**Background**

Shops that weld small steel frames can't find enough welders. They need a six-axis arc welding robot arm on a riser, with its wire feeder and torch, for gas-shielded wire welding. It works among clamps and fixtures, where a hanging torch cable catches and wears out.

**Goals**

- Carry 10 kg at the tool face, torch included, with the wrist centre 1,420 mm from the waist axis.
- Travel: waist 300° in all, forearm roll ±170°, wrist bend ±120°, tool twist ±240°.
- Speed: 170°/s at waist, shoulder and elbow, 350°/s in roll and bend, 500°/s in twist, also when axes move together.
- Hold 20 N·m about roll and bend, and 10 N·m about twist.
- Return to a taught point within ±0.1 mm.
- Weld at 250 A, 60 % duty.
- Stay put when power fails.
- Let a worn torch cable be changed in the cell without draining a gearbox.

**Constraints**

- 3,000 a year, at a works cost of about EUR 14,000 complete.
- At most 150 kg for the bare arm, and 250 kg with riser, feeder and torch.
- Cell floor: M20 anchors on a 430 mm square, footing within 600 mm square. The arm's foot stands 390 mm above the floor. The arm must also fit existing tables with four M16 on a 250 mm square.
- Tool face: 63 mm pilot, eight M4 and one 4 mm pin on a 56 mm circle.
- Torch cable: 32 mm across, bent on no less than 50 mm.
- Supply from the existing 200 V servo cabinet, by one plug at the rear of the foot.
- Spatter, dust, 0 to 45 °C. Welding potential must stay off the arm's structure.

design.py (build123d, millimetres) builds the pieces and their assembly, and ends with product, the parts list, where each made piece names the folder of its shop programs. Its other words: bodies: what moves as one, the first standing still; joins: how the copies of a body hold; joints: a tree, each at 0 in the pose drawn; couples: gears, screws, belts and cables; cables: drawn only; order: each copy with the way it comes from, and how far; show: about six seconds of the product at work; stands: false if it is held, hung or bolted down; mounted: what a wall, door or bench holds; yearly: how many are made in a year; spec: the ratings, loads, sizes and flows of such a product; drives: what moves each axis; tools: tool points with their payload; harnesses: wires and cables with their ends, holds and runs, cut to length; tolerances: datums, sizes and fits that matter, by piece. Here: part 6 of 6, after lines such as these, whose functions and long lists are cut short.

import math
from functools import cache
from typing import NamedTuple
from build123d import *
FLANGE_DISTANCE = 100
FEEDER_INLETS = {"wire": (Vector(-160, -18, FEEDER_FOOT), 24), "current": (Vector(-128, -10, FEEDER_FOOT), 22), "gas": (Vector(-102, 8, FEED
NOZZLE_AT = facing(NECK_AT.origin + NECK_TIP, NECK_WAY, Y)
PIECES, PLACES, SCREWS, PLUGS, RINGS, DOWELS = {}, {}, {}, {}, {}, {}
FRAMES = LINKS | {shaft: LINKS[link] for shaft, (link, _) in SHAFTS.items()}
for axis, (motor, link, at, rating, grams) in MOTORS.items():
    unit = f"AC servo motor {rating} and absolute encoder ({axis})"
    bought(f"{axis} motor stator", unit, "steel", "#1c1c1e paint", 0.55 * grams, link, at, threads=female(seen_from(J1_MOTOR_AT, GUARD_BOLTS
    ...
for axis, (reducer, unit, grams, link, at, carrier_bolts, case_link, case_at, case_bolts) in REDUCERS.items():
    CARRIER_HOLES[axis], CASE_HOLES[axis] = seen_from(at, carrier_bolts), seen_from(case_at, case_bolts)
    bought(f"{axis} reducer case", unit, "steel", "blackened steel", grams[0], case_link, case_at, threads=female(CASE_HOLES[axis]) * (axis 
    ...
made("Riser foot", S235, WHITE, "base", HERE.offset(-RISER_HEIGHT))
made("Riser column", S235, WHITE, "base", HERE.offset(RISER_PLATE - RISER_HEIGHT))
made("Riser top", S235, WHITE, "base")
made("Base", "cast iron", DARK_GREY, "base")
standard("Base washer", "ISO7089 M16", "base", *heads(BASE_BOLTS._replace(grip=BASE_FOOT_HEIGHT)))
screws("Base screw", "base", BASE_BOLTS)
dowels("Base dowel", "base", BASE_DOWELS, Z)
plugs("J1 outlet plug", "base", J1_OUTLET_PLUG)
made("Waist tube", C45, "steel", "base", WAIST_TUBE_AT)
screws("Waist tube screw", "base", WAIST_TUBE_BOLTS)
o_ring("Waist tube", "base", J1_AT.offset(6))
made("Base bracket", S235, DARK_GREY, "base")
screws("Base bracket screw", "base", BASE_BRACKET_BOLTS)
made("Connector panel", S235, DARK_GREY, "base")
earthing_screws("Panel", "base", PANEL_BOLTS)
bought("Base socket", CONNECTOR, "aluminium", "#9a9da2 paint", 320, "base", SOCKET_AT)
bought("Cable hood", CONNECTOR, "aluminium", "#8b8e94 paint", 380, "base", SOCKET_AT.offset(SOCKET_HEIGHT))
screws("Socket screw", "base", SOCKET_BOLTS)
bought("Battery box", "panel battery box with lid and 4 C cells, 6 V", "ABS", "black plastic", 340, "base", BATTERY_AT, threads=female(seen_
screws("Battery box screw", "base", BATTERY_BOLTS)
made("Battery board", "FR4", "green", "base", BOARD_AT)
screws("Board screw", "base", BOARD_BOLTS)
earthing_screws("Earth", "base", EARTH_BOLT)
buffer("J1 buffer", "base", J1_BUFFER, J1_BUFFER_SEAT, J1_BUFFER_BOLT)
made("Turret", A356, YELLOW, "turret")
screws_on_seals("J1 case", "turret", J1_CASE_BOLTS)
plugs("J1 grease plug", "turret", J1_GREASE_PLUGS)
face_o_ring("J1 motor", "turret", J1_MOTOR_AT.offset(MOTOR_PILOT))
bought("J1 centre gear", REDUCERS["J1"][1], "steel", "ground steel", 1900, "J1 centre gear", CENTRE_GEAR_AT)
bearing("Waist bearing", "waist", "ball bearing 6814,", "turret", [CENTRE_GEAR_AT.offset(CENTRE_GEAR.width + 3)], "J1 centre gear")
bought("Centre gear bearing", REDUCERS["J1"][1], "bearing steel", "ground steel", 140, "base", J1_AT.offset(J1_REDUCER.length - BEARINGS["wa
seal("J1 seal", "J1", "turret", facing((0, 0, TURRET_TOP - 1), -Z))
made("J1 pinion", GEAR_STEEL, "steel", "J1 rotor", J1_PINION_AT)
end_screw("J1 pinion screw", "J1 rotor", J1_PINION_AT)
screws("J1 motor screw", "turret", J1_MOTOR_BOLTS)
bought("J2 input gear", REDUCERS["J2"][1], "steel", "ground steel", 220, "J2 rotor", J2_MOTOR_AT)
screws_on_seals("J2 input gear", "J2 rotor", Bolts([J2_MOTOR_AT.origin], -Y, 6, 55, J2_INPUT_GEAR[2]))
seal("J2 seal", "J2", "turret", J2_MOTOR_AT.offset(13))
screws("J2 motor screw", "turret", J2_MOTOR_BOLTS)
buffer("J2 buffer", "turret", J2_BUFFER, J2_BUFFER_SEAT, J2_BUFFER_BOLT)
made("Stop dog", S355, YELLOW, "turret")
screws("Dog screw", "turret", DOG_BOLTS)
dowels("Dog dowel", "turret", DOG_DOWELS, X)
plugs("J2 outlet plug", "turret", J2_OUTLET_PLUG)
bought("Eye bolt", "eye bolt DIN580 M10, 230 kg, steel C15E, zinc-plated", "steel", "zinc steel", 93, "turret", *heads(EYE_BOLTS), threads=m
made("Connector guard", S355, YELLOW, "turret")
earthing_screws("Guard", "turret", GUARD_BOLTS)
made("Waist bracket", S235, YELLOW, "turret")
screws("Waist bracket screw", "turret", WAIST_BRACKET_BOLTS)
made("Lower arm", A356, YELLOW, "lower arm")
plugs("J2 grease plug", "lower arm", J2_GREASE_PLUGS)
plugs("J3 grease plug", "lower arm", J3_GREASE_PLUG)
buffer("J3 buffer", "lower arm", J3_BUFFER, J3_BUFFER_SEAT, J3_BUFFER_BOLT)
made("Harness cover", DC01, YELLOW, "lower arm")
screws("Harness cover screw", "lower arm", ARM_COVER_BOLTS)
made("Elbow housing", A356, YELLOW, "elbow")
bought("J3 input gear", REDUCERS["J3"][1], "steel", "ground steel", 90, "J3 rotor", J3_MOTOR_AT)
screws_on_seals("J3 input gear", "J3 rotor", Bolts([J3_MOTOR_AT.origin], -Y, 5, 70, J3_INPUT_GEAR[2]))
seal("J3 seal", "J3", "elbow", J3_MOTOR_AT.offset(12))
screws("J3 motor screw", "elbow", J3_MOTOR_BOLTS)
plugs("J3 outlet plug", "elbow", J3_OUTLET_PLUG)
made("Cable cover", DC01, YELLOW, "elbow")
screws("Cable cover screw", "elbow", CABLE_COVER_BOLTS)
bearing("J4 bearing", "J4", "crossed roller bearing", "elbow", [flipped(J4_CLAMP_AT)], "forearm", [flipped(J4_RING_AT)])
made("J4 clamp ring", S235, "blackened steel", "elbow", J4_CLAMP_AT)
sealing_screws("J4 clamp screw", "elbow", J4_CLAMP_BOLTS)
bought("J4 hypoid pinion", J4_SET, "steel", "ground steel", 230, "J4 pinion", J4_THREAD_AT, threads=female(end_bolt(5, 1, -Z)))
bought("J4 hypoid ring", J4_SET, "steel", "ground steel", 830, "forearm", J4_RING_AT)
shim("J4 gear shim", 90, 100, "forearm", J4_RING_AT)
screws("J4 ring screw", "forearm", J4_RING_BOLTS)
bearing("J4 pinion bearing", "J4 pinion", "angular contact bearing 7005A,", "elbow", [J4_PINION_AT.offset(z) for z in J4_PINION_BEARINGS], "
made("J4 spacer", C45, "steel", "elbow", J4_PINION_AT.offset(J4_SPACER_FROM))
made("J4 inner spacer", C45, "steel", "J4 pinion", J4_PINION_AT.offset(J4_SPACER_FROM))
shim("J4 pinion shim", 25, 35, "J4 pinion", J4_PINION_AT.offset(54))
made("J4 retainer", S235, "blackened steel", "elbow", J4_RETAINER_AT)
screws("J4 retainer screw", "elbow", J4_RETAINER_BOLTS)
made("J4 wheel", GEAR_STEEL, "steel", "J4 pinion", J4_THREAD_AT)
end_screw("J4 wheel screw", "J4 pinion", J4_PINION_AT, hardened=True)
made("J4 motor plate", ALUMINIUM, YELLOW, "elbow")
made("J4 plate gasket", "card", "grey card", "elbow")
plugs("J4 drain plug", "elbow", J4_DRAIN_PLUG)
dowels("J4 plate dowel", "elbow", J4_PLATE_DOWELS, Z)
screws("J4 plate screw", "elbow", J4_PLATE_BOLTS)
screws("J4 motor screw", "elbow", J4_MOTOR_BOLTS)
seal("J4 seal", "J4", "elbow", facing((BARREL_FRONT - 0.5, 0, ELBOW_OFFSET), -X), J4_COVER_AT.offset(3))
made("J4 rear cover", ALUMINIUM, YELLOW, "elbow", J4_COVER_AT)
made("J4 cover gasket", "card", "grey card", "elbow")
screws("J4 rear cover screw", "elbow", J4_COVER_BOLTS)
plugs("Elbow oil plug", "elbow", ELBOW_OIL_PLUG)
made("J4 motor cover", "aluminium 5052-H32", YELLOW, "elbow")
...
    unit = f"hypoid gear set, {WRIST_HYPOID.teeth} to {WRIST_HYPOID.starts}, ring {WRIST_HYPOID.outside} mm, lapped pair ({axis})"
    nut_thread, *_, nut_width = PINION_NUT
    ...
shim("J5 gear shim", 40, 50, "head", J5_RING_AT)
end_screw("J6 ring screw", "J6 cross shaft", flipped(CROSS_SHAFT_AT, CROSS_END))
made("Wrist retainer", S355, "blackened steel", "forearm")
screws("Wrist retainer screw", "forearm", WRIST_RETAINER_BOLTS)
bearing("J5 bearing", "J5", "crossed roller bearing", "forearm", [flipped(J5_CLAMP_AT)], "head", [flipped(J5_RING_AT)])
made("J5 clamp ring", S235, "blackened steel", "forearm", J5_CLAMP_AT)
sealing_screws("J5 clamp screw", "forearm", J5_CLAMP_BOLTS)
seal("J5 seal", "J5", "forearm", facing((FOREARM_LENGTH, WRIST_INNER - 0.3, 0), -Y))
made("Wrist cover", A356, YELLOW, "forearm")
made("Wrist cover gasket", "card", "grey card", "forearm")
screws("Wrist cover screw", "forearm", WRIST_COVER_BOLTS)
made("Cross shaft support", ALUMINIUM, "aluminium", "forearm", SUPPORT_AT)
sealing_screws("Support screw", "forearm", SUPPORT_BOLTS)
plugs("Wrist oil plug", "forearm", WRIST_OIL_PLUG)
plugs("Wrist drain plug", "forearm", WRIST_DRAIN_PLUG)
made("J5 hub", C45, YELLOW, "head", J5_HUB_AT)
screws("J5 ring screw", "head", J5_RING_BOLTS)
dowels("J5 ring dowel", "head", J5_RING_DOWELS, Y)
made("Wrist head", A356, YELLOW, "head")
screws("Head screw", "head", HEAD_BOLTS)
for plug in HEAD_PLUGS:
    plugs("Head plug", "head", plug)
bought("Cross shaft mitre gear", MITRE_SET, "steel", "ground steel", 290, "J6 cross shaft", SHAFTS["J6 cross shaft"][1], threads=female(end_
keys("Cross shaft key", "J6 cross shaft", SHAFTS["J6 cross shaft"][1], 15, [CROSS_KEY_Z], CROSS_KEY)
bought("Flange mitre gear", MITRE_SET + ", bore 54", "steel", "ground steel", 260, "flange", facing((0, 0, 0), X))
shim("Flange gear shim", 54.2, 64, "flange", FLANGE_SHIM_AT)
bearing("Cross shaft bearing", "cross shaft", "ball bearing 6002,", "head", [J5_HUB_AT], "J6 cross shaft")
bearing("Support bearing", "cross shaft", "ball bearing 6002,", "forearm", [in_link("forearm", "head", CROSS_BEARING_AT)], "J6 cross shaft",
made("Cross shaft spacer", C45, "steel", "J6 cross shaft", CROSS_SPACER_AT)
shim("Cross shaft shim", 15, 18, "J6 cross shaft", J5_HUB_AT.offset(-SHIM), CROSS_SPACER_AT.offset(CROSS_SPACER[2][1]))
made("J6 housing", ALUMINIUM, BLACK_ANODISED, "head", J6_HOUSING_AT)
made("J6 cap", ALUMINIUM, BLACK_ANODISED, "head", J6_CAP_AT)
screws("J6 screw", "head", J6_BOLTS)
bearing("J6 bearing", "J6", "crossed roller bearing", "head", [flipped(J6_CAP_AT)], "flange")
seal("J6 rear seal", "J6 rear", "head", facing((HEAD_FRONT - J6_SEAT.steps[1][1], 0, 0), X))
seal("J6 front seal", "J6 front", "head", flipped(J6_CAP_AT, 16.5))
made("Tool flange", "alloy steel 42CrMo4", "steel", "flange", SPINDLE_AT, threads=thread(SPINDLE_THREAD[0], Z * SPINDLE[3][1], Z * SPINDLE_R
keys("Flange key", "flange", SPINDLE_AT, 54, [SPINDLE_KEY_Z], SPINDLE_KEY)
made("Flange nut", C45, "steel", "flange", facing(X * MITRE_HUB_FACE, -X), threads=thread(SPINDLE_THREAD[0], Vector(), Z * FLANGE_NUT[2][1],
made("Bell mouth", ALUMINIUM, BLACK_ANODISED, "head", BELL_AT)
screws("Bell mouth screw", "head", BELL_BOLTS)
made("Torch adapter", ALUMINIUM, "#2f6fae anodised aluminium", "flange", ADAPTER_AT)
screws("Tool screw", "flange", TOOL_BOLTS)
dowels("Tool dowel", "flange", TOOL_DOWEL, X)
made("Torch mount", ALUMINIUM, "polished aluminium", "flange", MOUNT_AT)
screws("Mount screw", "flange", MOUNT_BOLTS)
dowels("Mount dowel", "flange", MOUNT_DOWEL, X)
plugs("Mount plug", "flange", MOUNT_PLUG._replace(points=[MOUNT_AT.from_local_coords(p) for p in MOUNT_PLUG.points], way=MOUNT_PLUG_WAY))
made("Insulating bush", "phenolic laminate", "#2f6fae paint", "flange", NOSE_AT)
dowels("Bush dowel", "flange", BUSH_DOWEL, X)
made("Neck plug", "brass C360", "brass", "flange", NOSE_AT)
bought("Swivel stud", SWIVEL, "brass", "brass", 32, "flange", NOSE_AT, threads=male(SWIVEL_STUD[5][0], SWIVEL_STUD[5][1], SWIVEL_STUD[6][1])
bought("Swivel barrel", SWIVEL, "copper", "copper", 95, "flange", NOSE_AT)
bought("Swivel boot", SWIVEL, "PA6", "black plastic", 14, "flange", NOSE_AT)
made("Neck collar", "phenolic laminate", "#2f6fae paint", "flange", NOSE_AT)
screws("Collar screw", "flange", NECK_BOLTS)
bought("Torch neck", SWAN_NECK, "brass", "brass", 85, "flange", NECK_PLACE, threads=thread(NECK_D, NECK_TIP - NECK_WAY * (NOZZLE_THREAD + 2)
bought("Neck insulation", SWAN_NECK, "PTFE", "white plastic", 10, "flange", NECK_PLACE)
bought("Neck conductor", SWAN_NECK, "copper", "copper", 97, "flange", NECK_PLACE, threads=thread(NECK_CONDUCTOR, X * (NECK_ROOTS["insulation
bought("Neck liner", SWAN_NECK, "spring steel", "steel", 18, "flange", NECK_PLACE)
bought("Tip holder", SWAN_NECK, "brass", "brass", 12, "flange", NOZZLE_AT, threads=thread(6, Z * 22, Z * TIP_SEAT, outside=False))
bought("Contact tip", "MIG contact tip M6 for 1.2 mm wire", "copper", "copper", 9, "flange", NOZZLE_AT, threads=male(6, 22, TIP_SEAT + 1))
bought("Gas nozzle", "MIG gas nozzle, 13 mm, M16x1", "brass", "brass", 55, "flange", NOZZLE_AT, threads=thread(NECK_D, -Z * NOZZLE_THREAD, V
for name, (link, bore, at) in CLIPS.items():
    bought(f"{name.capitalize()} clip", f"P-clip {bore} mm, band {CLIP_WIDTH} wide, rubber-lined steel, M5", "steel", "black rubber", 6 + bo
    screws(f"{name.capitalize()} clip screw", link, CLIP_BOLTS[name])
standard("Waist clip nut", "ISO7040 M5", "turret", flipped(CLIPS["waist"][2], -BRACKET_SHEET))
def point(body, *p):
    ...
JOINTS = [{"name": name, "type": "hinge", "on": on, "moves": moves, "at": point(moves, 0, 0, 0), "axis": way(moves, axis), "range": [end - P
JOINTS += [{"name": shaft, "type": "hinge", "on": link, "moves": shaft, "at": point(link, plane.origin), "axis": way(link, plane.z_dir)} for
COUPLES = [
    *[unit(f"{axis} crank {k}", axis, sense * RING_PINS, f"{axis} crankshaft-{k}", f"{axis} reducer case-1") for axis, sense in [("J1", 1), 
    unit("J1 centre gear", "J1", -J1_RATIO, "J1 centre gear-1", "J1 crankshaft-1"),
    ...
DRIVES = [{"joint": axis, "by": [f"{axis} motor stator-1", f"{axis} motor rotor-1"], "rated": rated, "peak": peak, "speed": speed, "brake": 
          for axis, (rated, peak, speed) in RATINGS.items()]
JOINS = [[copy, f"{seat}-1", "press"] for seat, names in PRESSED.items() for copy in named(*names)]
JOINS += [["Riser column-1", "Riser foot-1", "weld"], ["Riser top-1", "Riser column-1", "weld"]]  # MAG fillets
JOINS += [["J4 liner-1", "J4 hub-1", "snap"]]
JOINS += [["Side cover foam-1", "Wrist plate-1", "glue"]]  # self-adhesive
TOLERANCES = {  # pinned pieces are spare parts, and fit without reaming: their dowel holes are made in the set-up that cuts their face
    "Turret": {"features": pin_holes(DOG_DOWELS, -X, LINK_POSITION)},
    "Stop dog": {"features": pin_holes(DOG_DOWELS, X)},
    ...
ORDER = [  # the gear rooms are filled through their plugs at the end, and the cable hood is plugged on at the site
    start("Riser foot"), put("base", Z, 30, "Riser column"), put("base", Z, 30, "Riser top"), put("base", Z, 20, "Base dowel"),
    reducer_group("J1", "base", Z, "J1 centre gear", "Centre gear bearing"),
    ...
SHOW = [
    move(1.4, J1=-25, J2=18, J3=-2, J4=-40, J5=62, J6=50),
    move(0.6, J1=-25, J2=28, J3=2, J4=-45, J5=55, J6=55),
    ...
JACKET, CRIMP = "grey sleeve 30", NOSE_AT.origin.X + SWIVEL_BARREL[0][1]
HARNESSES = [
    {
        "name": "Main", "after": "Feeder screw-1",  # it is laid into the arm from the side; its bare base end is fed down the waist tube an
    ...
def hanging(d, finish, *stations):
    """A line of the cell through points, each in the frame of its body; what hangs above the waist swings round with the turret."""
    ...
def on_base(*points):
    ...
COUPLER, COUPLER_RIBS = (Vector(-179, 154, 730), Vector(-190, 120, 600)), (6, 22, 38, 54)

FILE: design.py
CABLES = [
    hanging(18, "#3a3a3d rubber", ("elbow", FEEDER_INLETS["wire"][0]), ("elbow", (-163, -30, 62)),
            *on_base((-245, 235, 1015), (-295, 210, 925), (-300, 130, 650), (-320, 20, 300), (-300, -75, 60), (-305, -135, -220), (-385, -160, -355), (-560, -160, -381))),
    hanging(16, "black rubber", ("elbow", FEEDER_INLETS["current"][0]), ("elbow", (-126, -16, 50)),
            *on_base((-170, 180, 830), (-190, 120, 600), (-205, 60, 450), (-232, -75, 180), (-240, -130, -60), (-250, -165, -220), (-330, -195, -355), (-560, -200, -382))),
    hanging(44, "#ececec plastic", *on_base((-170, 180, 830), COUPLER[0])),
    hanging(32, "black rubber", *on_base(*COUPLER)),
    *[hanging(37, "black rubber", *on_base(*[COUPLER[0] + (COUPLER[1] - COUPLER[0]).normalized() * (rib + width) for width in (0, 8)])) for rib in COUPLER_RIBS],
    hanging(12, "#1d6b35 rubber", ("elbow", FEEDER_INLETS["gas"][0]), ("elbow", (-101, 4, 50)),
            *on_base((-120, 190, 785), (-140, 150, 465), (-185, 110, 95), (-225, 100, -90), (-330, 100, -320), (-560, 100, -384))),
]

product = {
    "name": "Arc welding robot",
    "yearly": 3000,
    "pieces": PIECES,
    "bodies": {body: [f"{name}-{k + 1}" for name, places in PLACES.items() for k, (on, _) in enumerate(places) if on == body] for body in FRAMES},
    "joins": JOINS,
    "tolerances": TOLERANCES,
    "joints": JOINTS,
    "couples": COUPLES,
    "drives": DRIVES,
    "tools": [{"on": "Tool flange-1", "at": point("flange", FLANGE_DISTANCE, 0, 0), "payload_kg": 10}],
    "harnesses": HARNESSES,
    "cables": CABLES,
    "order": ORDER,
    "show": SHOW,
    "stands": False,
    "mounted": ["Riser foot-1"],
    "spec": {
        "grams": 220000,  # the arm's 130 kg; riser 81, feeder 7.5 and torch 1.5 kg are estimates
        "volts": 200,
        "mates": [["Tool flange-1", "PCD 56"]],
        "flows": [{"of": "shielding gas", "bar": 0.5, "in": point("flange", CRIMP + 2, 3, 0), "out": point("flange", NOZZLE_AT.from_local_coords((5, 0, 44))), "bore": 2}],
    },
}
